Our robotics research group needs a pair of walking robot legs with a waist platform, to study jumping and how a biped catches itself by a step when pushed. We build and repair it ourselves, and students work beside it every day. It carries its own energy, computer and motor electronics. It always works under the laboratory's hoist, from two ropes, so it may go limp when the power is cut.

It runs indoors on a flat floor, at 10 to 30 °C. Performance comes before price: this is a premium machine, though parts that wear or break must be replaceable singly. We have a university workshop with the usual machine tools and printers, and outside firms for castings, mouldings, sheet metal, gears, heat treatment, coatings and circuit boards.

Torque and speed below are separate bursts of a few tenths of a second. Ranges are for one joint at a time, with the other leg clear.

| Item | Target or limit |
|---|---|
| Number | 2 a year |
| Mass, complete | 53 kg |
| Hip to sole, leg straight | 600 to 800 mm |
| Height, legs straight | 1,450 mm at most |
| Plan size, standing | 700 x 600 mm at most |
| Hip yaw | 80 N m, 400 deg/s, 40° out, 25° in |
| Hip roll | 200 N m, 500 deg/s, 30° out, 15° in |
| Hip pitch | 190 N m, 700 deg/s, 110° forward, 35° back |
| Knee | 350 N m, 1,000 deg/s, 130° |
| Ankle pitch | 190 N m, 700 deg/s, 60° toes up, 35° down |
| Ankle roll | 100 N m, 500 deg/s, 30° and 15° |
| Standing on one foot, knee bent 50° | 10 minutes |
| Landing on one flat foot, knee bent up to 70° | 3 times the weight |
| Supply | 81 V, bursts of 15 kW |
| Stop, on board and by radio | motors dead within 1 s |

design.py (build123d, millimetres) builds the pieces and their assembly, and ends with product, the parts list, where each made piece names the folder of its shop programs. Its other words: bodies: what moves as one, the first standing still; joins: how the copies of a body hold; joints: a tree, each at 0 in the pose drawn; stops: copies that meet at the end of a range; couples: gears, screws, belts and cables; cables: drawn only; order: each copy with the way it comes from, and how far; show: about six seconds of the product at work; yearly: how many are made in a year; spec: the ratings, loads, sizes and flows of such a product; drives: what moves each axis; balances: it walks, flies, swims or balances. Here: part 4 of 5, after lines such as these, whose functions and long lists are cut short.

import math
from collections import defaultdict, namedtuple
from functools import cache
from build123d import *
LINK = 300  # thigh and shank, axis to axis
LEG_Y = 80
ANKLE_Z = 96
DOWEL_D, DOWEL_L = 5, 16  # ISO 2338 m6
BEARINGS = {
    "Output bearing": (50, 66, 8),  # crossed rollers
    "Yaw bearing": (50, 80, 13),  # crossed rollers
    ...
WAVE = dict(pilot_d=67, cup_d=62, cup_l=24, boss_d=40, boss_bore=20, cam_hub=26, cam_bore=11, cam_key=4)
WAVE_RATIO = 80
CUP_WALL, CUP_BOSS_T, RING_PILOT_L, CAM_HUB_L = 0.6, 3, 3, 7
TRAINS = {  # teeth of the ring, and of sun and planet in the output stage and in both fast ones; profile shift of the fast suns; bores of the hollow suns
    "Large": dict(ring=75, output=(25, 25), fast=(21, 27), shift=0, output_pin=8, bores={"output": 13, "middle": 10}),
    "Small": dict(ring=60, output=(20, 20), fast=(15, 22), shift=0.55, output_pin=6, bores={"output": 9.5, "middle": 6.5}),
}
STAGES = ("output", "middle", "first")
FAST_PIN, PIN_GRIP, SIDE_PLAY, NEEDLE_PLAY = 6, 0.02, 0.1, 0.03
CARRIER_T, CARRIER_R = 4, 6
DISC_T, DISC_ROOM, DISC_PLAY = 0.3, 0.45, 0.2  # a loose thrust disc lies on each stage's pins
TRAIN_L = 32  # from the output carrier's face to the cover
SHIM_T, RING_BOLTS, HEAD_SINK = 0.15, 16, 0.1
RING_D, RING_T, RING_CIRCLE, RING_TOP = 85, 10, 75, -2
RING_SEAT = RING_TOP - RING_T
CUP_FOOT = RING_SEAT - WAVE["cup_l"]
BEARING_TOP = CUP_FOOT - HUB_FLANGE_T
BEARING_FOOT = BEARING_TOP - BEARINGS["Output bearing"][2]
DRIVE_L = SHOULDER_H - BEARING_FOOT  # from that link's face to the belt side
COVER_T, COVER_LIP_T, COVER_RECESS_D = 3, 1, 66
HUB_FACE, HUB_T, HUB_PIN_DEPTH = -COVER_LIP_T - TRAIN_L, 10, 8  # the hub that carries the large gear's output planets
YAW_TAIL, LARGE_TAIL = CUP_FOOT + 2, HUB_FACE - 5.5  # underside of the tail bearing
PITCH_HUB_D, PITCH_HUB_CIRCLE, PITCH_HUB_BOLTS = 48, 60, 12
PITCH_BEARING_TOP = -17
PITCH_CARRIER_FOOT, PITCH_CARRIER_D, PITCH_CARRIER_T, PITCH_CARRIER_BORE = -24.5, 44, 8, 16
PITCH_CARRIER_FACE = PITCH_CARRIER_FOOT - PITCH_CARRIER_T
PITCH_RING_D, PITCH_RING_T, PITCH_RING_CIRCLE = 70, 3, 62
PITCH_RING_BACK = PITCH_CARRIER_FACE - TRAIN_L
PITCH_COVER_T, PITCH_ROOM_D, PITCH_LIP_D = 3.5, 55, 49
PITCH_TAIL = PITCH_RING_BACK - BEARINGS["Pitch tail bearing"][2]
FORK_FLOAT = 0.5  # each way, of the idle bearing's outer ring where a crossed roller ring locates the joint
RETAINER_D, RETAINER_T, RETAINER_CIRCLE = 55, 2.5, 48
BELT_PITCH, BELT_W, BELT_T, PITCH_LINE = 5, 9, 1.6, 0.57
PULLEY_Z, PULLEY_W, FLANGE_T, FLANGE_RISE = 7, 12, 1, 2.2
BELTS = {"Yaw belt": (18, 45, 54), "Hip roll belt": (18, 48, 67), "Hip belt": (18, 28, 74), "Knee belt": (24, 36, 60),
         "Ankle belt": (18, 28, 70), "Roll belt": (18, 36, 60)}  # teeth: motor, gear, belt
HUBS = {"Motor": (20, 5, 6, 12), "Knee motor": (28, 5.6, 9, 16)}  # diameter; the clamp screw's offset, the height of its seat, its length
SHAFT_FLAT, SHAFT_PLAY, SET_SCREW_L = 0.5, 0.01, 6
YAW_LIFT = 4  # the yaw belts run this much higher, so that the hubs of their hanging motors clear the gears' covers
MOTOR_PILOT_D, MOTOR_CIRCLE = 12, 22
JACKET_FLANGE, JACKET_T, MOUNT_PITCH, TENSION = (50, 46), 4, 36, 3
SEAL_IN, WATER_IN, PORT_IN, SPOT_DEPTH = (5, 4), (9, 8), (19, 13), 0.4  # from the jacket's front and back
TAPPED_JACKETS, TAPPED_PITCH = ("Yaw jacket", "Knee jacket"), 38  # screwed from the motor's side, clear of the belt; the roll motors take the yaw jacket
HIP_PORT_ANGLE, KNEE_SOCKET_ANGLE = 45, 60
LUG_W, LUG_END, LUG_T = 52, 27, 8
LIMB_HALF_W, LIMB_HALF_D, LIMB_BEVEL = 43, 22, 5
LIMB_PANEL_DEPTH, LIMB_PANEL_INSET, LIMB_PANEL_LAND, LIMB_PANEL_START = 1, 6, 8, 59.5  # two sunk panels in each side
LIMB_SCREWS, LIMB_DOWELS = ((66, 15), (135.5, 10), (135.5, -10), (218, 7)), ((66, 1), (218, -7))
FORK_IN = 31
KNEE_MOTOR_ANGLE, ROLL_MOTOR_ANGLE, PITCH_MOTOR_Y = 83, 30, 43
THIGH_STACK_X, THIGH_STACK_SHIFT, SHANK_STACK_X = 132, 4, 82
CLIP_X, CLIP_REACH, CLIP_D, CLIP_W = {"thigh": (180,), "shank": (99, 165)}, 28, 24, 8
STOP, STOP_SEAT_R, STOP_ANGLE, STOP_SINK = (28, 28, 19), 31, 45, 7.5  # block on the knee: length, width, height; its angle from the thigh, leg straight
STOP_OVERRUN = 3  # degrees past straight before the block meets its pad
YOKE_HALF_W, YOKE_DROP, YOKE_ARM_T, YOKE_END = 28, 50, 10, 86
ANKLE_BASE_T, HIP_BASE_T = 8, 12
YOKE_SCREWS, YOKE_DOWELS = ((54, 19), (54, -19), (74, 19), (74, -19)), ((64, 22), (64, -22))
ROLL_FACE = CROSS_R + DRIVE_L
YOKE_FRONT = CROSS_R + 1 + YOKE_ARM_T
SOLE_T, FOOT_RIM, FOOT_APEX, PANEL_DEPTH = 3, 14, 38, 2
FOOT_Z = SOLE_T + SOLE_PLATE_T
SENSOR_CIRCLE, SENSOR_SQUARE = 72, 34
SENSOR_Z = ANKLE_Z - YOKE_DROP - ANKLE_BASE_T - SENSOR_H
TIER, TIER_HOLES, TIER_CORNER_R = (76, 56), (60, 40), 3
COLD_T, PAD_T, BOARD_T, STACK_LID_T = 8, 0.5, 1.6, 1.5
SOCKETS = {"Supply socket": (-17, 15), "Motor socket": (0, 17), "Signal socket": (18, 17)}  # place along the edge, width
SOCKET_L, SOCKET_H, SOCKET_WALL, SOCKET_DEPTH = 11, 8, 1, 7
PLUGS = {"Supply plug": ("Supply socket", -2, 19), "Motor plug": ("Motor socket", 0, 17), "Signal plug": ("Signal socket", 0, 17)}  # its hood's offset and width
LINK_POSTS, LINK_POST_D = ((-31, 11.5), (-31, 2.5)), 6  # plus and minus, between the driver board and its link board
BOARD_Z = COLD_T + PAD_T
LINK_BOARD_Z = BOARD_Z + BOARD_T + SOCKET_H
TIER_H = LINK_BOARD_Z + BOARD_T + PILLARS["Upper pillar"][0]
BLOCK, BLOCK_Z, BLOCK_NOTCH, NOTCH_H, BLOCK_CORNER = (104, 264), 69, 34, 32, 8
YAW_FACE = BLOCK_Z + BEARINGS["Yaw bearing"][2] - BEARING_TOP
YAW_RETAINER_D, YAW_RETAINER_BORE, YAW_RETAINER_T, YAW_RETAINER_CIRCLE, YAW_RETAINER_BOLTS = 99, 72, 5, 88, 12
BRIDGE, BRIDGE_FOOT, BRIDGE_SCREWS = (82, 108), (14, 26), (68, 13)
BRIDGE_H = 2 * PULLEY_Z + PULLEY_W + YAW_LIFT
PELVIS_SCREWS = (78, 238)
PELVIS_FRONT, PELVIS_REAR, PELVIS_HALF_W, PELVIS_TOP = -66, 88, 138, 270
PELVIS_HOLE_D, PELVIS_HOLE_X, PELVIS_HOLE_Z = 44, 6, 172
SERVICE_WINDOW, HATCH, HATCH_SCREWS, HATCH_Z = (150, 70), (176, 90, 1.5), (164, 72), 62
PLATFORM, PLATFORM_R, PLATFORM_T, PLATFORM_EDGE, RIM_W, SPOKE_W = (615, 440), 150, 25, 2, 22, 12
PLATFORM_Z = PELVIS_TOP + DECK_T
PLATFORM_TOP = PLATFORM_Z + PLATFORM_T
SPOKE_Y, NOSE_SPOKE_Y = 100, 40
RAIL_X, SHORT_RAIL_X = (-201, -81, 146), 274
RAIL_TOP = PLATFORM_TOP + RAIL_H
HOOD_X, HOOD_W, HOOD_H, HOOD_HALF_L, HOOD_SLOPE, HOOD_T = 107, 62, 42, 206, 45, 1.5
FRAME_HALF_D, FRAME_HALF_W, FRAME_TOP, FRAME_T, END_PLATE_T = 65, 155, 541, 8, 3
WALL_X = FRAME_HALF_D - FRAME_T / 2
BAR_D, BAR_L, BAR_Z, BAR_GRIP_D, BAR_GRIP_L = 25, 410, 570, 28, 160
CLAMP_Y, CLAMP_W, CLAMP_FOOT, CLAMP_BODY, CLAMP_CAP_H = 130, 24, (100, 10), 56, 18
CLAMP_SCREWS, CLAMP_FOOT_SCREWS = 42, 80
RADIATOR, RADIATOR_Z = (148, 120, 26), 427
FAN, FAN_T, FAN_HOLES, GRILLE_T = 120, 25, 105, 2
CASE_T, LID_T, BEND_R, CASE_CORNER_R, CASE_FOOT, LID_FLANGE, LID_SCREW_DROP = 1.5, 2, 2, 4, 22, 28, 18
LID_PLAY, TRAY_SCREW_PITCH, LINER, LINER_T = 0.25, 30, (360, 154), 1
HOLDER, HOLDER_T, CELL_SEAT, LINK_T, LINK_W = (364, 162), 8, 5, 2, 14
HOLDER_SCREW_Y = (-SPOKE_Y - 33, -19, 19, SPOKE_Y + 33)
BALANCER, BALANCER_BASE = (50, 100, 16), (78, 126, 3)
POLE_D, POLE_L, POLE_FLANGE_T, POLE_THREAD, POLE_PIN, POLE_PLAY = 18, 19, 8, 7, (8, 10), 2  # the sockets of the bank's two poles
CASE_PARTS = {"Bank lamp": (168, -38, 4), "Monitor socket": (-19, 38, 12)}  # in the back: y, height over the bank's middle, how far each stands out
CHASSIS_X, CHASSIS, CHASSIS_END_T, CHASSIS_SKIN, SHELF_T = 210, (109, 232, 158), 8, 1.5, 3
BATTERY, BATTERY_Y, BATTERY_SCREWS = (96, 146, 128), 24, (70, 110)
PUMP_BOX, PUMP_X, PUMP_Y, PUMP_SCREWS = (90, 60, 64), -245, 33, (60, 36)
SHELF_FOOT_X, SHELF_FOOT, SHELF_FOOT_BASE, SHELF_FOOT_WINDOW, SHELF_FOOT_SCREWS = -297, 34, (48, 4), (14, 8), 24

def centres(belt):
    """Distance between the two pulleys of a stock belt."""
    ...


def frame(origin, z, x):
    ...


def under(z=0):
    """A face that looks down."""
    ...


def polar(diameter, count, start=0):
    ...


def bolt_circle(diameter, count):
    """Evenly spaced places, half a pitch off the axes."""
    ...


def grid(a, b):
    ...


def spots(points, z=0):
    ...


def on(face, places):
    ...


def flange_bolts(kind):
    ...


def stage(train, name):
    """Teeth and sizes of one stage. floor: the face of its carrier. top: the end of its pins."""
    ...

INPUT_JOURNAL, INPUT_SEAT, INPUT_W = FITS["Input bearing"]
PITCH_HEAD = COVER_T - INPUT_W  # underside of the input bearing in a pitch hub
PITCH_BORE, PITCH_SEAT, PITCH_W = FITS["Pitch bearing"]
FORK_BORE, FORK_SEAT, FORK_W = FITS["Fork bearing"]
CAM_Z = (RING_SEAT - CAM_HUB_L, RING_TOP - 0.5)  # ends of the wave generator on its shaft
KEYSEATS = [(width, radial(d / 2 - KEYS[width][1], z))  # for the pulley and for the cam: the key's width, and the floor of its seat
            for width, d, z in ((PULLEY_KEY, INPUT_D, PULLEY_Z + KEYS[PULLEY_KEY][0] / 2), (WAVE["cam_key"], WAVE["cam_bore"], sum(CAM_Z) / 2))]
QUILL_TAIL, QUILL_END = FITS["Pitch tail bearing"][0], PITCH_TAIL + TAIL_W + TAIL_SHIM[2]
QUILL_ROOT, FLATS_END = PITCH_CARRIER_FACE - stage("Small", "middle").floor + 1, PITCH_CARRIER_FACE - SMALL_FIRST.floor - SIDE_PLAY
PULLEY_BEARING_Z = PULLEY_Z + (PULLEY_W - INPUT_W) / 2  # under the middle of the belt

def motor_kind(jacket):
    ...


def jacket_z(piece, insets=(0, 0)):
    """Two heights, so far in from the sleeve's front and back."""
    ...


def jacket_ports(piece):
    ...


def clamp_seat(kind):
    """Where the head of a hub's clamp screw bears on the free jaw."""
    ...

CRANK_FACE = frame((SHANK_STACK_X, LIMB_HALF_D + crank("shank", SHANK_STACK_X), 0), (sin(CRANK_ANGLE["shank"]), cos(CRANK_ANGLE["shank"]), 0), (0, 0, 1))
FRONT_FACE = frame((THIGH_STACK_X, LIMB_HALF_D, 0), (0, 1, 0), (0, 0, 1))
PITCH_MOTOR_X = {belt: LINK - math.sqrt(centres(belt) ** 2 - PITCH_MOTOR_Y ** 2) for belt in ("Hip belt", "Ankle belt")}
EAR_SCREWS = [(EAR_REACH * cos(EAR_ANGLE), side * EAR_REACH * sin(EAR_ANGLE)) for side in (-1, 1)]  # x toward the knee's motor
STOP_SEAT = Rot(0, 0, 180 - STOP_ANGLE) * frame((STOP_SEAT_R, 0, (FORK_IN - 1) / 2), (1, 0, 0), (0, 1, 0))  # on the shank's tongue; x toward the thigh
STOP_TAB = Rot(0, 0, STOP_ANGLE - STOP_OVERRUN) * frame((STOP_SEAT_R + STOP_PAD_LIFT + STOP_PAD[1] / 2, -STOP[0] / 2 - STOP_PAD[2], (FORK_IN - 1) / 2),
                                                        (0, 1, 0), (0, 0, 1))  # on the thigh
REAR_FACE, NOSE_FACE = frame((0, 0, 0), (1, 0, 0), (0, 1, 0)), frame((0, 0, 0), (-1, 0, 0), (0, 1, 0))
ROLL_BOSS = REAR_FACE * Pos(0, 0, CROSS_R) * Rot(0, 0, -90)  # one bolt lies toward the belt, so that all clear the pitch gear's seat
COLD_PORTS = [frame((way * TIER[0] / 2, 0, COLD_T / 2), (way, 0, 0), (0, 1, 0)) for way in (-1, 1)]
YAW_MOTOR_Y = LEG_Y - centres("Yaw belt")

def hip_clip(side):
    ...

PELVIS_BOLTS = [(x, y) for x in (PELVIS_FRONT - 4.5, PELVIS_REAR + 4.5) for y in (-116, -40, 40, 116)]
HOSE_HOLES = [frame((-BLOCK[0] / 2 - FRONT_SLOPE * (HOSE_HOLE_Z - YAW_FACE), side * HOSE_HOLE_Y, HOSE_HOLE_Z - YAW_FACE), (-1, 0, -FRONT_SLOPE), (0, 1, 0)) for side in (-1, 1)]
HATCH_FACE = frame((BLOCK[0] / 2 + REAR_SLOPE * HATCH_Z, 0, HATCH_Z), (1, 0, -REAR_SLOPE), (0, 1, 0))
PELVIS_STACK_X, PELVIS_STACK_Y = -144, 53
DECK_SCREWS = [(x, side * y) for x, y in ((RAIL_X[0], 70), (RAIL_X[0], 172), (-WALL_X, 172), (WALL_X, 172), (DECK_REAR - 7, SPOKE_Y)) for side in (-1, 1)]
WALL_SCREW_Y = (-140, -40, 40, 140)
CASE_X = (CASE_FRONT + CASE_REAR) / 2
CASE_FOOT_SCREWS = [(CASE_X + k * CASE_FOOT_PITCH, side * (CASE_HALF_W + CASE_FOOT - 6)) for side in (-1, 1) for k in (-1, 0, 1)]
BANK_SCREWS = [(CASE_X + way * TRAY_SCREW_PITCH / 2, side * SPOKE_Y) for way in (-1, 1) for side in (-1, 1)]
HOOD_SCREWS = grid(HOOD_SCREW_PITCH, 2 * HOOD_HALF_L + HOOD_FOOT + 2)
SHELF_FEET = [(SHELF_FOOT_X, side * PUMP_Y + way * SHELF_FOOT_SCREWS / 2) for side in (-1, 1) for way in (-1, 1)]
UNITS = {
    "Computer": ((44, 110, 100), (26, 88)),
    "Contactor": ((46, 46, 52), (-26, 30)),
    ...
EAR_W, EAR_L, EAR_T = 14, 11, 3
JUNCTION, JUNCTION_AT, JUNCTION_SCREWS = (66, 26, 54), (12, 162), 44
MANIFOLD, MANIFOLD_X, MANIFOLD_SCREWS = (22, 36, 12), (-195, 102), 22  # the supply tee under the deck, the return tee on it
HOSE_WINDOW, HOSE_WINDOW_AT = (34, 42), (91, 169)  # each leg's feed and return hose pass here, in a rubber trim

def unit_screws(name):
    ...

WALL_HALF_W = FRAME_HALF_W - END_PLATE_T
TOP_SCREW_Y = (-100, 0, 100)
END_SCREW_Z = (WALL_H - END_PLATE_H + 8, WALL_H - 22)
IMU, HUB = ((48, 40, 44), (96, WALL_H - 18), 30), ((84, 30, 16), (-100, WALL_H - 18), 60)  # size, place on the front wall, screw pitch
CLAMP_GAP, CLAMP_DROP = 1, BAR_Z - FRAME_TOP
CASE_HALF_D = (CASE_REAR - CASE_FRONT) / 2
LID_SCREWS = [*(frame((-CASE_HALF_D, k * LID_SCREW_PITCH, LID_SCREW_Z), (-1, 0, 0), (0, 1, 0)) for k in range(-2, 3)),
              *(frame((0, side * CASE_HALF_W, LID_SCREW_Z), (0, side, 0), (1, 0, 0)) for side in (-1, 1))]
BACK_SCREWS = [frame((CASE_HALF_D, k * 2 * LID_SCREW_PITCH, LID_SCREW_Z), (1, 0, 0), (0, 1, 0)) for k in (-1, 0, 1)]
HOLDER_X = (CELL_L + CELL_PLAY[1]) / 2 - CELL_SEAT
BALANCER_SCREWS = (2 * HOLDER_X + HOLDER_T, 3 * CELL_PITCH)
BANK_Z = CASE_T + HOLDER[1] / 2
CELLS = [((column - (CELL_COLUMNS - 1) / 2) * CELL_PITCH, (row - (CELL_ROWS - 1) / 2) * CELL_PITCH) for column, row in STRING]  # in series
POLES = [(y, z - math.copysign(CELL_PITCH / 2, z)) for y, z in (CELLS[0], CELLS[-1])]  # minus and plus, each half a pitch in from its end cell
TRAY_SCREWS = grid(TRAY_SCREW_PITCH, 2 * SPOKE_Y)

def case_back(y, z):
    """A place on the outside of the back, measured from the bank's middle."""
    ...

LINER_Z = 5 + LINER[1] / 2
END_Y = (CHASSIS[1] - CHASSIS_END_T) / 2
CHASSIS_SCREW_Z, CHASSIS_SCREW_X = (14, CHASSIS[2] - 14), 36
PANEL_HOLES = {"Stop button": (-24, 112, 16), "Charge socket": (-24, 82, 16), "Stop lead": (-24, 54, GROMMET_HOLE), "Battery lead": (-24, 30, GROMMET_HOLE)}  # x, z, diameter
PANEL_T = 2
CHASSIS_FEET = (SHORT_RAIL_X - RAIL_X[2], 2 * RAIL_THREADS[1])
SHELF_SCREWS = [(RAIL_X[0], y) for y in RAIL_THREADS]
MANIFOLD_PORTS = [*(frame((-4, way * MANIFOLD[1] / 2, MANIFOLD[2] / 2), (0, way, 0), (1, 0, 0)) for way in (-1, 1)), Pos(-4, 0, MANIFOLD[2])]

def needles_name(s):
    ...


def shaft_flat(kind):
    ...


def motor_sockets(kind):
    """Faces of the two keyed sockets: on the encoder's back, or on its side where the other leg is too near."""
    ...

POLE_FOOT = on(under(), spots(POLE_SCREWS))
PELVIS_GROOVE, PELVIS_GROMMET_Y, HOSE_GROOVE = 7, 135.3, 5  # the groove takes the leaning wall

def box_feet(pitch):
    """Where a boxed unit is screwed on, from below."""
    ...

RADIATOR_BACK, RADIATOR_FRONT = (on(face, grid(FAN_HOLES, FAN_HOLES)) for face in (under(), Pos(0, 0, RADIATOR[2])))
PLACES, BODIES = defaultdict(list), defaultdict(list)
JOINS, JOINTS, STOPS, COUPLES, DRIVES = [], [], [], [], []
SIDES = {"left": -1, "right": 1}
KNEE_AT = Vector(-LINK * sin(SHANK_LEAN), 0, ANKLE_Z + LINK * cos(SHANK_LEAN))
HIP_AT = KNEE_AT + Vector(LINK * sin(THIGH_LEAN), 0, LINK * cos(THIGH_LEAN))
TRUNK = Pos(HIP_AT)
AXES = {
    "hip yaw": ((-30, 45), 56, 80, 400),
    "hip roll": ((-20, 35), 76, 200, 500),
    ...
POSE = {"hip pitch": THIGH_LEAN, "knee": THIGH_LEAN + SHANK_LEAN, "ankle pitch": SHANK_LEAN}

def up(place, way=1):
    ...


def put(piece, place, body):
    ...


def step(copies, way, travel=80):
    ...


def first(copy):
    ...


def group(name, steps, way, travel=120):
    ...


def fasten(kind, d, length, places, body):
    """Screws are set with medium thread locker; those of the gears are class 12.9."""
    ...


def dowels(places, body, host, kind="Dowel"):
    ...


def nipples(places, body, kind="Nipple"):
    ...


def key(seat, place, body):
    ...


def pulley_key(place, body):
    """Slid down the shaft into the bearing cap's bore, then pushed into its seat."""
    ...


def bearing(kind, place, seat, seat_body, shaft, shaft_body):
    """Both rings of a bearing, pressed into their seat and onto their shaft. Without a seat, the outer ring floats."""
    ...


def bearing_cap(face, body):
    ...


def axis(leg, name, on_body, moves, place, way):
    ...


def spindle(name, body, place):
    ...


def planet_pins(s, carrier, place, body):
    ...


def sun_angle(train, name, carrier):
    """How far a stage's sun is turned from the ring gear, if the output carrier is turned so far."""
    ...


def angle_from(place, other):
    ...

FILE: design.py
def planetary(name, train, ring, place, ring_body, angle, output_body, first_sun):
    """Fills a ring gear, stage by stage. place: that of the ring. angle: that of the output carrier from it. The input shaft turns in the link that carries its motor."""
    out, teeth, steps = up(place), TRAINS[train]["ring"], []
    joint, shaft = (next(j for j in JOINTS if j["name"] == each) for each in (name, f"{name} input"))
    sense, shaft_sense = (round(Vector(j["axis"]).dot(Vector(out))) for j in (joint, shaft))
    output = sense if joint["moves"] == output_body else -sense  # turns of the output carrier in the ring, for one of the joint
    body, drive, turns, drive_turns, carried = output_body, name, output, 1, angle
    for this, following in zip(STAGES, (*STAGES[1:], None)):
        s, planets, needles = stage(train, this), [], []
        spin, turns = -turns * teeth / s.planet, turns * (1 + teeth / s.sun)
        for k in range(s.count):
            bearing_angle, planet_body = carried + 360 * k / s.count, f"{name} {this} planet {k + 1}"
            spot = place * Rot(0, 0, bearing_angle) * Pos(s.orbit / 2, 0, s.floor + SIDE_PLAY) * Rot(0, 0, -bearing_angle * teeth / s.planet)
            planets.append(put(f"{train} {s.kind} planet", spot, planet_body))
            needles.append(put(needles_name(s), spot * Pos(0, 0, SIDE_PLAY), planet_body))
            spindle(planet_body, body, spot)
            COUPLES.append({"follows": planet_body, "drive": drive, "ratio": spin / drive_turns, "between": [planets[-1], ring], "planet": True})
        disc = put(f"{train} thrust disc", place * Pos(0, 0, s.top + (DISC_ROOM - DISC_T) / 2), ring_body)
        steps += [step(planets, out, TRAIN_L + 20), step(needles, out, TRAIN_L + 20), step(disc, out, TRAIN_L + 20)]
        if following:
            body, carried, drive_turns, after = f"{name} {following} carrier", sun_angle(train, this, angle), turns, stage(train, following)
            turned = place * Rot(0, 0, carried)
            sun, carrier = put(f"{train} {this} sun", turned * Pos(0, 0, s.floor + SIDE_PLAY), body), put(f"{train} {following} carrier", turned * Pos(0, 0, after.floor - CARRIER_T), body)
            JOINS.append([sun, carrier, "press"])
            spindle(body, ring_body, turned * Pos(0, 0, after.floor))
            steps += group(body, [first(carrier), step(sun, up(place, -1), 20), planet_pins(after, carrier, turned, body)], out)
        else:
            body, sun, drive_turns = shaft["name"], first_sun, shaft_sense * (turns - output * (shaft["on"] == output_body))
        COUPLES.append({"follows": body, "drive": f"{name} {this} planet 1", "ratio": drive_turns / spin, "between": [sun, planets[0]], "planet": True})
        drive = body
    return steps


SHAFTS = {}  # axis: the place of its input shaft, on which the gear's pulley is keyed


def covered_shaft(name, piece, fixed, place, housing_body):
    """A gear cover with its bearing, cap and shaft, which are pressed together on the bench. Gives the shaft and the steps."""
    cover, shaft = put("Gear cover", fixed, housing_body), put(piece, place, f"{name} input")
    head = bearing("Input bearing", fixed, cover, housing_body, shaft, f"{name} input")
    SHAFTS[name] = place
    spindle(f"{name} input", housing_body, fixed)
    return shaft, [first(cover), step(head, up(fixed), 20), *bearing_cap(fixed * Pos(0, 0, INPUT_W), housing_body), step(shaft, up(fixed, -1), 30)]


def yaw_gear(name, fixed, toward, block, output_body, ratio):
    """A strain wave gear in the pelvis block. Gives the rings of its output bearing, and the steps that follow once the leg is in place."""
    out, below, belt_side, body = up(fixed), up(fixed, -1), fixed * Rot(0, 0, toward), f"{name} input"
    hub, cup = put("Yaw hub", fixed, output_body), put("Flexspline 25", fixed * Pos(0, 0, CUP_FOOT), output_body)
    ring = put("Circular spline 25", fixed * Pos(0, 0, RING_SEAT), "trunk")
    shims = [put("Friction shim 25", fixed * Pos(0, 0, z - SHIM_T), output_body) for z in (BEARING_TOP, CUP_FOOT)]
    shaft, covered = covered_shaft(name, "Input shaft", fixed, belt_side, "trunk")
    cam, clip = put("Wave generator 25", belt_side * Pos(0, 0, RING_SEAT), body), put(f"Circlip {WAVE['cam_bore']}", belt_side * under(CAM_Z[0]), body)
    tail = bearing("Tail bearing", fixed * Pos(0, 0, YAW_TAIL), None, output_body, shaft, body)
    main = bearing("Yaw bearing", fixed * Pos(0, 0, BEARING_TOP - BEARINGS["Yaw bearing"][2]), block, "trunk", hub, output_body)
    covered += [key(KEYSEATS[1], belt_side, body), step(cam, below, 50), step(clip, below, 20), step(tail, below, 20)]
    JOINS.append([clip, shaft, "snap"])
    COUPLES.append({"follows": body, "drive": name, "ratio": ratio, "between": [cam, cup], "unit": True})
    return main, [
        *group(f"{name} hub", [first(hub), step(shims[0], below, 20), step(shims[1], out, 20)], out), step(cup, out),
        fasten("Cap", 6, 16, on(fixed * Pos(0, 0, CUP_FOOT + CUP_BOSS_T), flange_bolts("Yaw")), output_body),
        step(ring, out), *group(f"{name} cover", covered, out),
        fasten("Button", 4, 20, on(fixed * Pos(0, 0, COVER_T), bolt_circle(RING_CIRCLE, RING_BOLTS)), "trunk")]  # low heads, under the motor's pulley


def big_gear(name, fixed, turned, housing, housing_body, output_body):
    """A large planetary gear. Gives the rings of its output bearing, and the steps that follow once the driven link is in place."""
    out, face, angle = up(fixed), Pos(0, 0, HUB_FACE), angle_from(fixed, turned)
    hub, ring = put("Knee hub" if "knee" in name else "Output hub", turned, output_body), put("Large ring gear", fixed * face, housing_body)
    shim = put("Large friction shim", turned * face * Pos(0, 0, -HUB_T - SHIM_T), output_body)
    shaft, covered = covered_shaft(name, "Sun shaft", fixed, fixed * Rot(0, 0, sun_angle("Large", "first", angle)), housing_body)
    tail = bearing("Tail bearing", fixed * Pos(0, 0, LARGE_TAIL), hub, output_body, None, f"{name} input")
    main = bearing("Output bearing", fixed * Pos(0, 0, BEARING_FOOT), housing, housing_body, hub, output_body)
    pinned = [first(hub), step(tail, out, 20), planet_pins(stage("Large", "output"), hub, turned * face, output_body), step(shim, up(fixed, -1), 20)]
    return main, [
        *group(f"{name} hub", pinned, out), fasten("Cap", 6, 14, on(turned * face * Pos(0, 0, -6 - HEAD_SINK), flange_bolts("Large")), output_body),
        step(put("Output spacer", fixed, housing_body), out), step(ring, out),
        *planetary(name, "Large", ring, fixed * face, housing_body, angle, output_body, shaft), *group(f"{name} cover", covered, out),
        fasten("Cap", 4, 22, on(fixed * Pos(0, 0, COVER_T), bolt_circle(RING_CIRCLE, RING_BOLTS)), housing_body)]


def pitch_gear(name, arm, limb_body, cross_place, cross_body):
    """A cross with the small planetary gear inside it; the output carrier is fixed to the fork arm and the ring gear turns the cross."""
    out, back, body, face = up(arm), up(arm, -1), f"{name} input", under(PITCH_CARRIER_FACE)
    inside = cross_place * Pos(0, 0, LIMB_HALF_W)
    angle = angle_from(inside * face, arm * face)
    SHAFTS[name] = inside * Rot(0, 0, -sun_angle("Small", "first", angle))
    cross, hub = put("Cross", cross_place, cross_body), put("Pitch hub", arm, limb_body)
    carrier, ring, cover = put("Pitch carrier", arm * face, limb_body), put("Small ring gear", inside * face, cross_body), put("Pitch cover", inside, cross_body)
    shaft, sun = put("Pitch shaft", SHAFTS[name], body), put("Small first sun", SHAFTS[name] * under(FLATS_END), body)
    main = bearing("Pitch bearing", arm * Pos(0, 0, PITCH_BEARING_TOP - PITCH_W), cross, cross_body, hub, limb_body)
    head = bearing("Input bearing", arm * Pos(0, 0, PITCH_HEAD), hub, limb_body, shaft, body)
    tail = bearing("Pitch tail bearing", arm * Pos(0, 0, PITCH_TAIL), None, cross_body, shaft, body)  # pressed on with the shaft's other end on the anvil
    capped = [first(hub), step(head, out, 20), *bearing_cap(arm * Pos(0, 0, COVER_T), limb_body), step(shaft, back, 60)]
    pinned = [first(carrier), planet_pins(stage("Small", "output"), carrier, arm * face, limb_body)]
    spindle(body, limb_body, arm)
    return [
        *group(f"{name} cross", [first(cross), step(main, back), step(put("Pitch spacer", inside, cross_body), back)], back), *group(f"{name} hub", capped, out),
        fasten("Cap", 4, 12, on(arm * Pos(0, 0, COVER_T), bolt_circle(PITCH_HUB_CIRCLE, PITCH_HUB_BOLTS)), limb_body),
        step(put("Small friction shim", arm * Pos(0, 0, PITCH_CARRIER_FOOT), limb_body), back), *group(f"{name} output carrier", pinned, back),
        fasten("Cap", 5, 12, on(arm * face * Pos(0, 0, -5 - HEAD_SINK), flange_bolts("Small")), limb_body), step(ring, back),
        *planetary(name, "Small", ring, inside * face, cross_body, angle, limb_body, sun), step(sun, back, 30),
        step(put("Tail shim", arm * under(QUILL_END), body), back, 20), step(tail, back, 20), step(cover, back, 120),
        fasten("Cap", 3, 12, on(inside * under(PITCH_RING_BACK - PITCH_COVER_T), bolt_circle(PITCH_RING_CIRCLE, RING_BOLTS)), cross_body)]


def fork(face, arm, arm_body, stub_body, floating=False):
    """The idle side of a fork: its bearing, the retainer, and the trunnion that clamps the inner ring to the link.

    At the knee and the roll axes the crossed roller ring locates the joint, and this bearing floats. At the pitch axes this one locates it.
    The inner ring is pressed onto the trunnion on the bench, with the flange on the anvil. The pair then goes into the arm, pushed by a sleeve on the outer ring.
    """
    inner = face * Pos(0, 0, -FORK_FLOAT * floating)
    cap = put("Trunnion", inner, stub_body)
    rings = bearing("Fork bearing", inner * Pos(0, 0, -FORK_W), None if floating else arm, arm_body, cap, stub_body)
    pressed = [first(cap), step(rings, up(face, -1), 20)]
    return [*group(f"{arm_body} trunnion of {stub_body}", pressed, up(face), 30), fasten("Flat", 5, 12, [inner * Pos(0, 0, RETAINER_T)], stub_body),
            step(put("Fork retainer", face, arm_body), up(face), 30), fasten("Button", 3, 8, on(face * Pos(0, 0, RETAINER_T), bolt_circle(RETAINER_CIRCLE, 4)), arm_body)]


MOTORS = {}  # axis: its motor's sockets, its body and its jacket's ports

def motor(name, belt, gear_side, place, body, jacket_piece, clocked=0):
    """A motor in its jacket, the two pulleys and the belt. Gives the steps for the motor, for its screws, for the belt and for the gear's pulley.

    clocked: how far the encoder, with its sockets, is turned on the motor's tail.
    """
    small_teeth, large_teeth, _ = BELTS[belt]
    kind, yaw, rotor_body, gear_body, out, back = motor_kind(jacket_piece), belt == "Yaw belt", f"{name} rotor", f"{name} input", up(place), up(place, -1)
    tail = place * Rot(0, 0, clocked)
    jacket, stator, encoder = put(jacket_piece, place, body), put(f"{kind} stator", place, body), put(f"{kind} encoder", tail, body)
    rotor, small = put(f"{kind} rotor", place, rotor_body), put(f"Pulley {small_teeth}", place, rotor_body)
    rings = [put(f"Input bearing {ring} ring", place * Pos(0, 0, PULLEY_BEARING_Z), carrier) for ring, carrier in (("outer", rotor_body), ("inner", body))]
    large = put("Yaw pulley" if yaw else f"Pulley {large_teeth}", SHAFTS[name], gear_body)
    band = put(belt, gear_side * Pos(0, 0, PULLEY_Z + (PULLEY_W - BELT_W) / 2 + YAW_LIFT * yaw), body)
    seals = [put("O-ring", place * Pos(0, 0, z), body) for z in jacket_z(jacket_piece, SEAL_IN)]
    JOINS.extend([[rings[0], small, "press"], [small, rotor, "clamp"]])
    spindle(rotor_body, body, place * Rot(0 if out == up(gear_side) else 180, 0, 0))
    COUPLES.append({"follows": rotor_body, "drive": gear_body, "between": [small, large], "belt": band})
    _, rated, peak, speed = AXES[name.split(" ", 1)[1]]
    DRIVES.append({"joint": name, "by": [stator, rotor], "rated": rated, "peak": peak, "speed": speed, "brake": False})
    MOTORS[name] = (on(tail, motor_sockets(kind)), body, ports := on(place, jacket_ports(jacket_piece)))
    face, pitch = (under(-LUG_T), TAPPED_PITCH) if jacket_piece in TAPPED_JACKETS else (Pos(0, 0, JACKET_T), MOUNT_PITCH)
    built = [first(jacket), step(seals, back), step([stator, rotor, encoder], back, 120), fasten("Flat", 3, 8, on(place * Pos(0, 0, JACKET_T), polar(MOTOR_CIRCLE, 3)), body),
             *group(f"{name} pulley", [first(small), step(rings, back, 20)], out, 30), fasten("Cap", 3, HUBS[kind][3], [place * clamp_seat(kind)], rotor_body),
             fasten("Set", 3, SET_SCREW_L, [place * shaft_flat(kind) * Pos(0, 0, SET_SCREW_L)], rotor_body)]
    end_screw = put("End screw", gear_side * Pos(0, 0, PULLEY_Z + PULLEY_W), gear_body)
    return ([*group(f"{name} motor", built, out, 140), *nipples(ports, body)],
            [fasten("Button", 4, 12, on(place * face, grid(pitch, pitch)), body)],
            [step(band, up(gear_side), 20)],
            [pulley_key(SHAFTS[name], gear_body), step(large, up(gear_side), 20), step(end_screw, up(gear_side), 15)])


def belt_drive(name, belt, gear_side, place, body, jacket_piece, clocked=0):
    """The belt slides onto the motor's pulley, and the gear's pulley into the belt; then the motor is pushed out to tension it, and its screws are tightened.

    A tapped jacket's screws are driven from the motor's side. At the pitch drives they are put in loose beforehand, and a key passes beside the belt's strands.
    """
    mounted, screws, band, pulley = motor(name, belt, gear_side, place, body, jacket_piece, clocked)
    return [*mounted, *band, *pulley, *screws] if jacket_piece in TAPPED_JACKETS else [*mounted, *screws, *band, *pulley]


TIERS = {}  # axis: its driver's place and body


def cold_fittings(name, tier):
    """Places of a cold plate's outer nipple, and of the elbow at its inner end, which keeps the hose away from the other leg and from a raised knee."""
    inner, outer = sorted(on(tier, COLD_PORTS), key=lambda place: abs(place.position.Y))
    leg, joint = name.split(" ", 1)
    return outer, inner * Rot(0, 0, {"knee": 135 * SIDES[leg], "ankle pitch": 0}.get(joint, 180))


def driver_stack(names, base, body):
    """One tier for each axis: cold plate, thermal pad, driver board with its sockets, link board, guards and pillars; then the plugs."""
    steps, plugs, out = [], [], up(base)
    for k, name in enumerate(names):
        tier = base * Pos(0, 0, k * TIER_H)
        TIERS[name] = (tier, body)
        lower, upper, (outer, inner) = tier * Pos(0, 0, BOARD_Z + BOARD_T), tier * Pos(0, 0, LINK_BOARD_Z + BOARD_T), cold_fittings(name, tier)
        plate, board = put("Cold plate", tier, body), put("Driver board", tier * Pos(0, 0, BOARD_Z), body)
        soldered = [*(put(socket, lower * Pos(x, -TIER[1] / 2), body) for socket, (x, _) in SOCKETS.items()), *(put("Link post", place, body) for place in on(lower, spots(LINK_POSTS)))]
        JOINS.extend([part, board, "solder"] for part in soldered)
        plugs += [put(plug, lower * Pos(SOCKETS[socket][0], -TIER[1] / 2), body) for plug, (socket, _, _) in PLUGS.items()]
        steps += [*group(f"{name} cold plate", [first(plate), *nipples([outer], body), *nipples([inner], body, "Elbow")], out, 60),
                  step(put("Thermal pad", tier * Pos(0, 0, COLD_T), body), out, 50), *group(f"{name} driver", [first(board), step(soldered, out, 20)], out, 50),
                  step([put("Pillar", place, body) for place in on(lower, grid(*TIER_HOLES))], out, 30), step(put("Post guard", lower, body), out, 20),
                  step(put("Link board", tier * Pos(0, 0, LINK_BOARD_Z), body), out, 30), fasten("Button", 3, 6, on(upper, spots(LINK_POSTS)), body),
                  step([put("Upper pillar", place, body) for place in on(upper, grid(*TIER_HOLES))], out, 30), step(put("Terminal guard", upper, body), out, 20)]
    top = base * Pos(0, 0, len(names) * TIER_H)
    return [*steps, step(put("Stack lid", top, body), out, 30), fasten("Button", 3, 6, on(top * Pos(0, 0, STACK_LID_T), grid(*TIER_HOLES)), body),
            step(plugs, up(base * Rot(90, 0, 0)), SOCKET_DEPTH + 2)]


def roll_joint(name, belt, yoke_place, yoke_piece, base, other_hand, body, cross_place, cross_body, beneath=()):
    """Roll housing, gear and yoke on a cross."""
    face = yoke_place * frame((ROLL_FACE, 0, 0), (1, 0, 0), (0, 1, 0))
    toward = 180 + ROLL_MOTOR_ANGLE if other_hand else -ROLL_MOTOR_ANGLE
    housing, bracket = put("Mirrored roll housing" if other_hand else "Roll housing", face, body), put(yoke_piece, yoke_place, body)
    main, gear = big_gear(name, face, cross_place * ROLL_BOSS * Pos(0, 0, DRIVE_L), housing, body, cross_body)
    floor = yoke_place * under(-YOKE_DROP - base)
    pins = dowels(on(yoke_place * under(DOWEL_L / 2 - YOKE_DROP), spots(YOKE_DOWELS)), body, housing, "Pull dowel")
    jacket = face * Rot(0, 0, toward) * Pos(centres(belt), 0, 0) * Rot(0, 0, 180 * other_hand)
    return [*group(f"{name} housing", [first(housing), step(main, up(face))], up(face)), *gear,
            *(group(f"{name} yoke", [first(bracket), *beneath], up(face, -1), 200) if beneath else [step(bracket, up(face, -1), 200)]),
            pins, fasten("Flat", 6, base + 8, on(floor, spots(YOKE_SCREWS)), body),
            *fork(yoke_place * NOSE_FACE * Pos(0, 0, YOKE_FRONT), bracket, body, cross_body, floating=True),
            *belt_drive(name, belt, face * Rot(0, 0, toward), jacket, body, "Yaw jacket")]


def close_limb(limb, side, body, drive_half, idle_half, idle_steps=()):
    """A round and a relieved dowel, the second half and the screws that join the halves."""
    idle = limb * frame((0, 0, 0), (0, 0, -side), (1, 0, 0))
    pins = [dowels([idle * Pos(x, -side * y, -DOWEL_L / 2)], body, drive_half, kind) for (x, y), kind in zip(LIMB_DOWELS, ("Dowel", "Diamond dowel"))]
    closing = group(f"{body} half", [first(idle_half), *idle_steps], up(idle)) if idle_steps else [step(idle_half, up(idle))]
    return [*pins, *closing, fasten("Cap", 6, 45, on(idle, spots([(x, -side * y) for x, y in LIMB_SCREWS], LIMB_HALF_W - 8)), body)]


CLIPS = {}  # name: place and body


def cable_clip(name, place, body):
    CLIPS[name] = (place, body)
    return step(put("Cable clip", place, body), up(place), 20)


def build_leg(leg, side):
    yoke_body, hip_cross, thigh_body, shank_body, ankle_cross, foot_body = (f"{leg} {part}" for part in ("hip yoke", "hip cross", "thigh", "shank", "ankle cross", "foot"))
    shift, title = Vector(0, side * LEG_Y, 0), leg.title()
    hip, knee, ankle = Pos(HIP_AT + shift), Pos(KNEE_AT + shift), Pos(shift + Vector(0, 0, ANKLE_Z))
    thigh, shank = frame(knee.position, (0, -1, 0), HIP_AT - KNEE_AT), frame(knee.position, (0, 1, 0), ankle.position - knee.position)
    axis(leg, "hip yaw", "trunk", yoke_body, hip, (0, 0, -side))
    axis(leg, "hip roll", yoke_body, hip_cross, hip, (side, 0, 0))
    axis(leg, "hip pitch", hip_cross, thigh_body, hip, (0, 1, 0))
    axis(leg, "knee", thigh_body, shank_body, knee, (0, -1, 0))
    axis(leg, "ankle pitch", shank_body, ankle_cross, ankle, (0, 1, 0))
    axis(leg, "ankle roll", ankle_cross, foot_body, ankle, (side, 0, 0))

    def face(limb, x, z):
        return limb * frame((x, 0, z), (0, 0, math.copysign(1, z)), (1, 0, 0))

    def toward(belt):
        return 180 - side * math.degrees(math.asin(PITCH_MOTOR_Y / centres(belt)))

    def pitch_motor(name, belt, limb, body, jacket_piece):
        jacket = limb * frame((PITCH_MOTOR_X[belt], PITCH_MOTOR_Y, side * LIMB_HALF_W), (0, 0, side), (side, 0, 0))
        return belt_drive(name, belt, face(limb, LINK, side * LIMB_HALF_W) * Rot(0, 0, toward(belt)), jacket, body, jacket_piece)

    inward, outward = (0, -side, 0), (0, side, 0)
    hip_cross_at, ankle_cross_at = frame(hip.position, inward, (1, 0, 0)), frame(ankle.position, outward, (1, 0, 0))
    outer_shank, inner_shank = put(f"{title} outer shank", shank, shank_body), put(f"{title} inner shank", shank, shank_body)
    stop_seat, stop_tab_face = (limb * Pos(0, 0, (1 - FORK_IN) * (side * way < 0)) * place for limb, way, place in ((shank, -1, STOP_SEAT), (thigh, 1, STOP_TAB)))
    block, pad = put("Knee stop", stop_seat, shank_body), put("Stop pad", stop_tab_face, thigh_body)
    STOPS.append({"joint": f"{leg} knee", "at": -POSE["knee"] - STOP_OVERRUN, "between": [block, pad]})
    stop = [step(block, up(stop_seat), 30), fasten("Cap", 6, 20, [stop_seat * Pos(0, 0, STOP[2] - STOP_SINK)], shank_body)]
    lower = [first(outer_shank),
             *pitch_gear(f"{leg} ankle pitch", face(shank, LINK, side * LIMB_HALF_W), shank_body, ankle_cross_at, ankle_cross),
             *close_limb(shank, side, shank_body, outer_shank, inner_shank), *fork(face(shank, LINK, -side * LIMB_HALF_W), inner_shank, shank_body, ankle_cross), *stop]

    inner_thigh, outer_thigh = put(f"{title} inner thigh", thigh, thigh_body), put(f"{title} outer thigh", thigh, thigh_body)
    knee_face, knee_toward = face(thigh, 0, -side * DRIVE_L), -side * KNEE_MOTOR_ANGLE
    knee_bearing, knee_gear = big_gear(f"{leg} knee", knee_face, face(shank, 0, side * DRIVE_L), outer_thigh, thigh_body, shank_body)
    bracket = knee_face * Rot(0, 0, knee_toward)
    knee_jacket = bracket * Pos(centres("Knee belt"), 0, 0) * Rot(0, 0, 180 * (side > 0))

    sensor_place = Pos(0, side * LEG_Y, SENSOR_Z) * Rot(0, 0, 90 - 90 * side)
    sensor = [step(put("Force sensor", sensor_place, foot_body), (0, 0, -1), 40),
              fasten("Flat", 6, 16, on(ankle * Pos(0, 0, -YOKE_DROP), grid(SENSOR_SQUARE, SENSOR_SQUARE)), foot_body)]
    plate = put(f"{title} foot", Pos(shift), foot_body)
    sole, backing = (put(piece, Pos(shift) * (Pos(0, 0, low) if side > 0 else under(high)), foot_body) for piece, low, high in (("Sole", 0, SOLE_T), ("Sole plate", SOLE_T, FOOT_Z)))
    JOINS.extend([[sole, backing, "glue"], [backing, plate, "glue"], [pad, inner_thigh, "glue"]])
    clips = {f"{leg} {link} {name}": (face(limb, x, way * (LIMB_HALF_W - LIMB_PANEL_DEPTH)), body) for link, limb, way, body, names in (
        ("thigh", thigh, -side, thigh_body, ["clip"]), ("shank", shank, side, shank_body, ["upper clip", "clip"])) for name, x in zip(names, CLIP_X[link])}
    return [
        first(inner_thigh), step(pad, up(stop_tab_face), 10),
        *pitch_gear(f"{leg} hip pitch", face(thigh, LINK, side * LIMB_HALF_W), thigh_body, hip_cross_at, hip_cross),
        *group(f"{leg} shank", lower, outward, 150), *close_limb(thigh, side, thigh_body, inner_thigh, outer_thigh, [step(knee_bearing, outward)]), *knee_gear,
        *fork(face(thigh, 0, side * LIMB_HALF_W), inner_thigh, thigh_body, shank_body, floating=True),
        *fork(face(thigh, LINK, -side * LIMB_HALF_W), outer_thigh, thigh_body, hip_cross),
        *roll_joint(f"{leg} hip roll", "Hip roll belt", hip * Rot(180, 0, 0), "Hip yoke", HIP_BASE_T, side > 0, yoke_body, hip_cross_at, hip_cross),
        *roll_joint(f"{leg} ankle roll", "Roll belt", ankle, "Ankle yoke", ANKLE_BASE_T, side < 0, foot_body, ankle_cross_at, ankle_cross, sensor),
        *pitch_motor(f"{leg} ankle pitch", "Ankle belt", shank, shank_body, "Jacket"),
        step(plate, (0, 0, -1)), fasten("Cap", 5, 16, on(Pos(shift) * under(FOOT_Z + 5.5), polar(SENSOR_CIRCLE, 6)), foot_body),
        step(backing, (0, 0, -1), 20), step(sole, (0, 0, -1), 20),
        *driver_stack([f"{leg} knee"], thigh * FRONT_FACE * Pos(-side * THIGH_STACK_SHIFT, 0, 0), thigh_body),
        *pitch_motor(f"{leg} hip pitch", "Hip belt", thigh, thigh_body, f"{title} hip jacket"),
        step(put("Knee bracket", bracket, thigh_body), up(bracket), 20), fasten("Flat", 6, 16, on(bracket, spots(EAR_SCREWS)), thigh_body),
        *belt_drive(f"{leg} knee", "Knee belt", bracket, knee_jacket, thigh_body, "Knee jacket", side * KNEE_SOCKET_ANGLE),
        *(cable_clip(name, *words) for name, words in clips.items()),
        *driver_stack([f"{leg} ankle pitch", f"{leg} ankle roll"], shank * CRANK_FACE * Rot(0, 0, 180), shank_body)]


ABOVE, BELOW = (0, 0, 1), (0, 0, -1)


def fix(piece, place):
    return put(piece, TRUNK * place, "trunk")


def bolt(kind, d, length, places):
    return fasten(kind, d, length, on(TRUNK, places), "trunk")


def flipped(points, z):
    return [Pos(x, y, 0) * under(z) for x, y in points]


def grommet(piece, place, sheet):
    ring = fix(piece, place)
    JOINS.append([ring, sheet, "snap"])
    return step(ring, up(place), 15)


def build_pelvis():
    top = Pos(0, 0, YAW_FACE)
    block, bridge = fix("Pelvis block", top), fix("Yaw bridge", top)
    steps, motors, closing = [first(block)], [], []
    for leg, side in SIDES.items():
        name, face, seat = f"{leg} hip yaw", TRUNK * top * Pos(0, side * LEG_Y, 0), Pos(0, side * LEG_Y, 0) * under(BLOCK_Z)
        main, gear = yaw_gear(name, face, -side * 90, block, f"{leg} hip yoke", side * WAVE_RATIO)
        jacket = TRUNK * frame((0, side * YAW_MOTOR_Y, YAW_FACE + BRIDGE_H), BELOW, (0, -1, 0))
        mounted, screws, belt, pulley = motor(name, "Yaw belt", face * Rot(0, 0, -side * 90), jacket, "trunk", "Yaw jacket")
        steps += [step(main, BELOW, 40), step(fix("Yaw retainer", seat), BELOW, 30),
                  bolt("Flat", 4, 12, on(seat * Pos(0, 0, YAW_RETAINER_T), bolt_circle(YAW_RETAINER_CIRCLE, YAW_RETAINER_BOLTS))),
                  *group(f"{leg} leg", build_leg(leg, side), BELOW, 100), *gear, *pulley, *belt, cable_clip(f"{leg} hip clip", TRUNK * top * hip_clip(side), "trunk")]
        motors += [*mounted, *screws]  # their pulleys come down into the belts
    for side in SIDES.values():  # the pelvis screws go up through the block's corner notches
        screws = bolt("Cap", 6, 30, flipped([(way * PELVIS_SCREWS[0] / 2, side * PELVIS_SCREWS[1] / 2) for way in (-1, 1)], BLOCK_Z + NOTCH_H))
        closing.append({"put": screws["put"], "path": [[0, 0, -32], [0, side * 120, 0]]})
    pelvis, hatch = fix("Pelvis", top), top * HATCH_FACE
    closing += [grommet("Pelvis grommet", frame((PELVIS_HOLE_X, side * PELVIS_GROMMET_Y, PELVIS_HOLE_Z), (0, side, 0), (1, 0, 0)), pelvis) for side in SIDES.values()]
    closing += [grommet("Hose grommet", top * place, pelvis) for place in HOSE_HOLES]
    return [*steps, *group("yaw motors", [first(bridge), *motors], ABOVE), bolt("Cap", 5, 45, on(top * Pos(0, 0, BRIDGE_H + LUG_T), grid(*BRIDGE_SCREWS))),
            step(pelvis, ABOVE, 200), *closing, step(fix("Hatch", hatch), up(hatch), 30), bolt("Button", 4, 6, on(hatch * Pos(0, 0, HATCH[2]), grid(*HATCH_SCREWS)))]


TEES = (Pos(MANIFOLD_X[0], 0, 0) * under(PELVIS_TOP), Pos(MANIFOLD_X[1], 0, PLATFORM_Z))


def build_deck():
    deck = fix("Deck", Pos(0, 0, PELVIS_TOP))
    steps = [first(deck), *(grommet("Edge trim", Pos(HOSE_WINDOW_AT[0], side * HOSE_WINDOW_AT[1], PELVIS_TOP), deck) for side in SIDES.values())]
    for name, (_, at) in UNITS.items():
        steps += [step(fix(name, Pos(*at, PLATFORM_Z)), ABOVE, 40), bolt("Button", 4, 8, spots(unit_screws(name), PLATFORM_Z + EAR_T))]
    for tee in TEES:
        steps += [step(fix("Manifold", tee), up(tee), 30), bolt("Cap", 3, 16, on(tee, spots([(6, way * MANIFOLD_SCREWS / 2) for way in (-1, 1)], MANIFOLD[2]))),
                  *nipples(on(TRUNK * tee, MANIFOLD_PORTS), "trunk")]
    for leg, side in SIDES.items():
        x, y = JUNCTION_AT[0], side * JUNCTION_AT[1]
        stack = frame((PELVIS_STACK_X, side * PELVIS_STACK_Y, PELVIS_TOP), BELOW, (0, -1, 0))
        steps += [step(fix("Junction box", Pos(x, y) * under(PELVIS_TOP)), BELOW, 40), bolt("Button", 4, 12, spots([(x + way * JUNCTION_SCREWS / 2, y) for way in (-1, 1)], PLATFORM_Z)),
                  *driver_stack([f"{leg} hip {name}" for name in ("yaw", "roll", "pitch")], TRUNK * stack, "trunk")]
    return [*group("deck", steps, ABOVE, 250), bolt("Flat", 5, 12, spots(PELVIS_BOLTS, PLATFORM_Z))]


RELAY_AT = frame((FRAME_HALF_D, HUB[1][0], PLATFORM_TOP + HUB[1][1]), (1, 0, 0), (0, 1, 0))
IMU_AT, HUB_AT = (frame((-FRAME_HALF_D, y, PLATFORM_TOP + z), (-1, 0, 0), (0, -1, 0)) for _, (y, z), _ in (IMU, HUB))


def build_platform():
    steps = [first(fix("Platform", Pos(0, 0, PLATFORM_Z)))]
    walls = [fix("Frame wall", frame((x - FRAME_T / 2, 0, PLATFORM_TOP), (1, 0, 0), (0, 1, 0))) for x in (-WALL_X, WALL_X)]
    steps += [step(walls[0], ABOVE, 40), bolt("Cap", 4, 30, flipped([(-WALL_X, y) for y in WALL_SCREW_Y], PLATFORM_Z + 5))]
    for name, place, (_, _, pitch) in (("Inertial unit", IMU_AT, IMU), ("Network hub", HUB_AT, HUB)):
        steps += [step(fix(name, place), up(place), 40), bolt("Button", 4, 16, on(place * Pos(0, 0, -FRAME_T), box_feet((pitch, 0))))]
    rear = [first(walls[1]), step(fix("Safety relay", RELAY_AT), up(RELAY_AT), 40), bolt("Button", 4, 16, on(RELAY_AT * Pos(0, 0, -FRAME_T), box_feet((HUB[2], 0))))]
    steps += [*group("rear wall", rear, ABOVE, 40), bolt("Cap", 4, 30, flipped([(WALL_X, y) for y in WALL_SCREW_Y], PLATFORM_Z + 5))]
    for x in (*RAIL_X, SHORT_RAIL_X):
        steps += [step(fix("Rail" if x in RAIL_X else "Short rail", frame((x - SPOKE_W / 2, 0, PLATFORM_TOP), (1, 0, 0), (0, 1, 0))), ABOVE, 40),
                  bolt("Flat", 4, 30, spots([(x, -SPOKE_Y), (x, SPOKE_Y)], RAIL_TOP))]
    steps = [*group("platform", steps, ABOVE, 150), {**bolt("Cap", 5, 16, flipped(DECK_SCREWS, PELVIS_TOP)), "travel": 150}]
    for leg, side in SIDES.items():
        face = frame((0, side * WALL_HALF_W, RADIATOR_Z), (0, side, 0), (-side, 0, 0))
        back = face * Pos(0, 0, END_PLATE_T)
        cooler = [first(fix("End plate", face)), step(fix("Radiator", back), up(face), 40), bolt("Button", 4, 10, on(face, RADIATOR_BACK)),
                  step(fix("Fan", back * Pos(0, 0, RADIATOR[2])), up(face), 40), step(fix("Grille", back * Pos(0, 0, RADIATOR[2] + FAN_T)), up(face), 20),
                  bolt("Button", 4, 35, on(back * Pos(0, 0, FAN_T + GRILLE_T), RADIATOR_FRONT))]
        steps += group(f"{leg} radiator", cooler, up(face))
        steps.append(bolt("Button", 4, 12, on(face, spots([(x, PLATFORM_TOP + z - RADIATOR_Z) for x in (-WALL_X, WALL_X) for z in END_SCREW_Z], END_PLATE_T))))
    clamps = [frame((0, side * CLAMP_Y, BAR_Z), (0, -1, 0), (1, 0, 0)) for side in (-1, 1)]
    saddles, caps, bar = [fix("Bar saddle", place) for place in clamps], [fix("Bar cap", place) for place in clamps], fix("Lifting bar", Pos(0, 0, BAR_Z) * Rot(90, 0, 0))
    JOINS.extend([bar, cap, "clamp"] for cap in caps)
    return [*steps, step(fix("Top plate", Pos(0, 0, FRAME_TOP - FRAME_T)), ABOVE), bolt("Button", 4, 16, spots([(x, y) for x in (-WALL_X, WALL_X) for y in TOP_SCREW_Y], FRAME_TOP)),
            step(saddles, ABOVE), bolt("Cap", 6, 18, on(Pos(0, 0, FRAME_TOP + CLAMP_FOOT[1]), grid(CLAMP_FOOT_SCREWS, 2 * CLAMP_Y))), step(bar, ABOVE), step(caps, ABOVE),
            bolt("Cap", 6, 20, on(Pos(0, 0, BAR_Z + CLAMP_GAP / 2 + CLAMP_CAP_H - 7), grid(CLAMP_SCREWS, 2 * CLAMP_Y)))]


CASE_AT = Pos(CASE_X, 0, PLATFORM_TOP)

def build_bank():
    middle, rear, front = CASE_AT * frame((0, 0, BANK_Z), (1, 0, 0), (0, 1, 0)), (1, 0, 0), (-1, 0, 0)
    holders = [fix("Cell holder", middle * Rot(0, turn, 0) * Pos(0, 0, -HOLDER_X - HOLDER_T)) for turn in (0, 180)]
    cells, links = [fix("Cell", middle * Pos(*point)) for point in CELLS], ([], [])
    for k, (a, b) in enumerate(zip(CELLS, CELLS[1:])):
        z = HOLDER_X + HOLDER_T if k % 2 else -HOLDER_X - HOLDER_T - LINK_T
        link = fix("Cell link", middle * Pos((a[0] + b[0]) / 2, (a[1] + b[1]) / 2, z) * Rot(0, 0, 90 * (a[0] == b[0])))
        links[k % 2].append(link)
        JOINS.extend([link, cell, "solder"] for cell in cells[k:k + 2])
    poles = [middle * Pos(*pole, HOLDER_X + HOLDER_T) * Rot(0, 0, turn) for pole, turn in zip(POLES, (0, 180))]
    bars, sockets = [fix("End bar", pole) for pole in poles], [fix("Bank socket", pole * Pos(0, 0, LINK_T)) for pole in poles]
    JOINS.extend([bar, cell, "solder"] for bar, cell in zip(bars, (cells[0], cells[-1])))
    tray, lid, top = fix("Capacitor tray", CASE_AT), fix("Capacitor lid", CASE_AT), CASE_AT * Pos(0, 0, CASE_T + HOLDER[1])
    case, inside = fix("Capacitor case", CASE_AT), CASE_HALF_D - CASE_T
    seats = [CASE_AT * screw * under(-CASE_T - LID_T - LID_PLAY * (screw in LID_SCREWS[-2:])) for screw in (*LID_SCREWS, *BACK_SCREWS)]
    nuts, floor_nuts = [(fix("Clinch nut", place), up(place)) for place in seats], [fix("Clinch nut", place) for place in on(CASE_AT * Pos(0, 0, CASE_T), TRAY_SCREWS)]
    liners = [fix(piece, CASE_AT * frame((x, 0, LINER_Z), rear, (0, 1, 0))) for piece, x in (("Front liner", -inside), ("Rear liner", inside - LINER_T))]
    JOINS.extend([*([nut, lid, "press"] for nut, _ in nuts), *([nut, tray, "press"] for nut in floor_nuts), [liners[0], case, "glue"], [liners[1], tray, "glue"]])
    # the sockets follow the soldering; their screws are driven between the cells, before the front holder goes on
    pack = [first(holders[1]), step(cells, front, 30), step([*links[1], *bars], rear, 15), step(sockets, rear, 15),
            {**bolt("Cap", 5, 16, [place for pole in poles for place in on(pole * Pos(0, 0, -HOLDER_T), POLE_FOOT)]), "travel": 100},
            step(holders[0], front, 30), step(links[0], front, 15),
            step(fix("Balancer", top), ABOVE, 20), bolt("Button", 4, 12, on(top * Pos(0, 0, BALANCER_BASE[2]), grid(*BALANCER_SCREWS)))]
    fittings = [one for name, (y, z, _) in CASE_PARTS.items() for place in [CASE_AT * case_back(y, z)]
                for one in (step(fix(name, place), rear, 15), step(fix("Thin nut", place * under(-CASE_T)), front, 15))]
    steps = [first(tray), step(floor_nuts, ABOVE, 10), step(liners[1], front, 10), *fittings,
             {"group": "cells", "steps": pack}, {"put": ["@cells"], "path": [[-10.5, 0, 0], [0, 0, 200]]},  # lowered, then pushed back until its sockets stand out
             bolt("Button", 4, 10, on(CASE_AT, flipped([(way * (HOLDER_X + HOLDER_T / 2), y) for way in (-1, 1) for y in HOLDER_SCREW_Y], 0))),
             *group("lid", [first(lid), *(step(nut, way, 10) for nut, way in nuts)], ABOVE, 50), bolt("Button", 4, 6, on(CASE_AT, BACK_SCREWS)),
             *group("case", [first(case), step(liners[0], rear, 10)], front, 130),
             *(bolt("Button", 4, 6, on(CASE_AT, places)) for places in (LID_SCREWS[:-2], LID_SCREWS[-2:-1], LID_SCREWS[-1:]))]
    return [{"group": "capacitor bank", "steps": steps}, {"put": ["@capacitor bank"], "path": [[0, 0, 3], [0, -450, 0]]},
            bolt("Button", 4, 10, spots(CASE_FOOT_SCREWS, PLATFORM_TOP + CASE_T)), {**bolt("Cap", 4, 35, flipped(BANK_SCREWS, PELVIS_TOP)), "travel": 170},
            *({"put": [fix("Bank plug", middle * Pos(y, z, HOLDER_X + HOLDER_T + LINK_T + POLE_L))],  # in under the end plate, and through the frame's wall
               "path": [[40, 0, 0], [0, 0, -52 - z], [0, math.copysign(150, y), 0]]} for y, z in POLES)]


CHASSIS_AT = Pos(CHASSIS_X, 0, RAIL_TOP + SHELF_T)
PANEL = CHASSIS_AT * frame((0, CHASSIS_END_T - CHASSIS[1] / 2, 0), (0, -1, 0), (1, 0, 0))


def build_battery():
    ends = [fix("Chassis end", CHASSIS_AT * Rot(0, 0, turn) * CHASSIS_AT.inverse() * PANEL) for turn in (0, 180)]
    steps = [first(fix("Battery tray", CHASSIS_AT * Pos(0, 0, -SHELF_T))), step(ends, ABOVE, 30),
             bolt("Button", 3, 8, on(CHASSIS_AT * under(-SHELF_T), grid(2 * CHASSIS_SCREW_X, 2 * END_Y)))]
    for name, (x, z, _) in PANEL_HOLES.items():
        place = PANEL * Pos(x, z, PANEL_T)
        if "lead" in name:
            steps.append(grommet("Panel grommet", place, ends[0]))
        else:
            steps += [step(fix(name, place), up(place), 30), step(fix("Panel nut", place * under(-PANEL_T)), up(place, -1), 25)]
    steps += [step(fix("Battery", CHASSIS_AT * Pos(0, BATTERY_Y)), ABOVE, 180), bolt("Button", 4, 10, on(CHASSIS_AT * Pos(0, BATTERY_Y, -SHELF_T), box_feet(BATTERY_SCREWS)))]
    for way in (-1, 1):
        face = CHASSIS_AT * frame((way * CHASSIS[0] / 2, 0, 0), (way, 0, 0), (0, way, 0))
        steps += [step(fix("Chassis side", face), up(face), 30), bolt("Button", 3, 8, on(face, spots([(y, z) for y in (-END_Y, END_Y) for z in CHASSIS_SCREW_Z], CHASSIS_SKIN)))]
    top = CHASSIS_AT * Pos(0, 0, CHASSIS[2])
    steps += [step(fix("Chassis top", top), ABOVE, 30), bolt("Button", 3, 8, on(top * Pos(0, 0, CHASSIS_SKIN), grid(2 * CHASSIS_SCREW_X, 2 * END_Y)))]
    hood = Pos(HOOD_X, 0, PLATFORM_TOP)
    return [*group("battery", steps, ABOVE, 300), bolt("Button", 4, 10, on(CHASSIS_AT, grid(*CHASSIS_FEET))),
            {"put": [fix("Hose hood", hood)], "path": [[0, 0, 10], [0, 500, 0]]}, bolt("Button", 3, 6, on(hood * Pos(0, 0, HOOD_T), HOOD_SCREWS))]


def build_pump():
    steps = [first(fix("Pump shelf", Pos(0, 0, RAIL_TOP)))]
    for name, side in (("Reservoir", -1), ("Pump", 1)):
        place = Pos(PUMP_X, side * PUMP_Y, RAIL_TOP + SHELF_T)
        steps += [step(fix(name, place), ABOVE, 30), bolt("Button", 4, 10, on(place * Pos(0, 0, -SHELF_T), box_feet(PUMP_SCREWS)))]
    feet = [fix("Shelf foot", frame((SHELF_FOOT_X - FRAME_T / 2, side * PUMP_Y, PLATFORM_TOP), (1, 0, 0), (0, 1, 0))) for side in (-1, 1)]
    return [step(feet, ABOVE, 30), *group("pump", steps, ABOVE),
            bolt("Button", 4, 10, spots(SHELF_SCREWS, RAIL_TOP + SHELF_T)), bolt("Cap", 4, 30, spots(SHELF_FEET, RAIL_TOP + SHELF_T))]


BODIES["trunk"] = []
ORDER = [*build_pelvis(), *build_deck(), *build_platform(), *build_pump(), *build_bank(), *build_battery()]


# ======================================================================== cables and hoses
CLIP_LANES = ((0, 6), (0, -7), (7.5, -1.5), (-7.5, -1.5))  # side by side in a clip, for leads to 10, 8, 6 and 6 mm
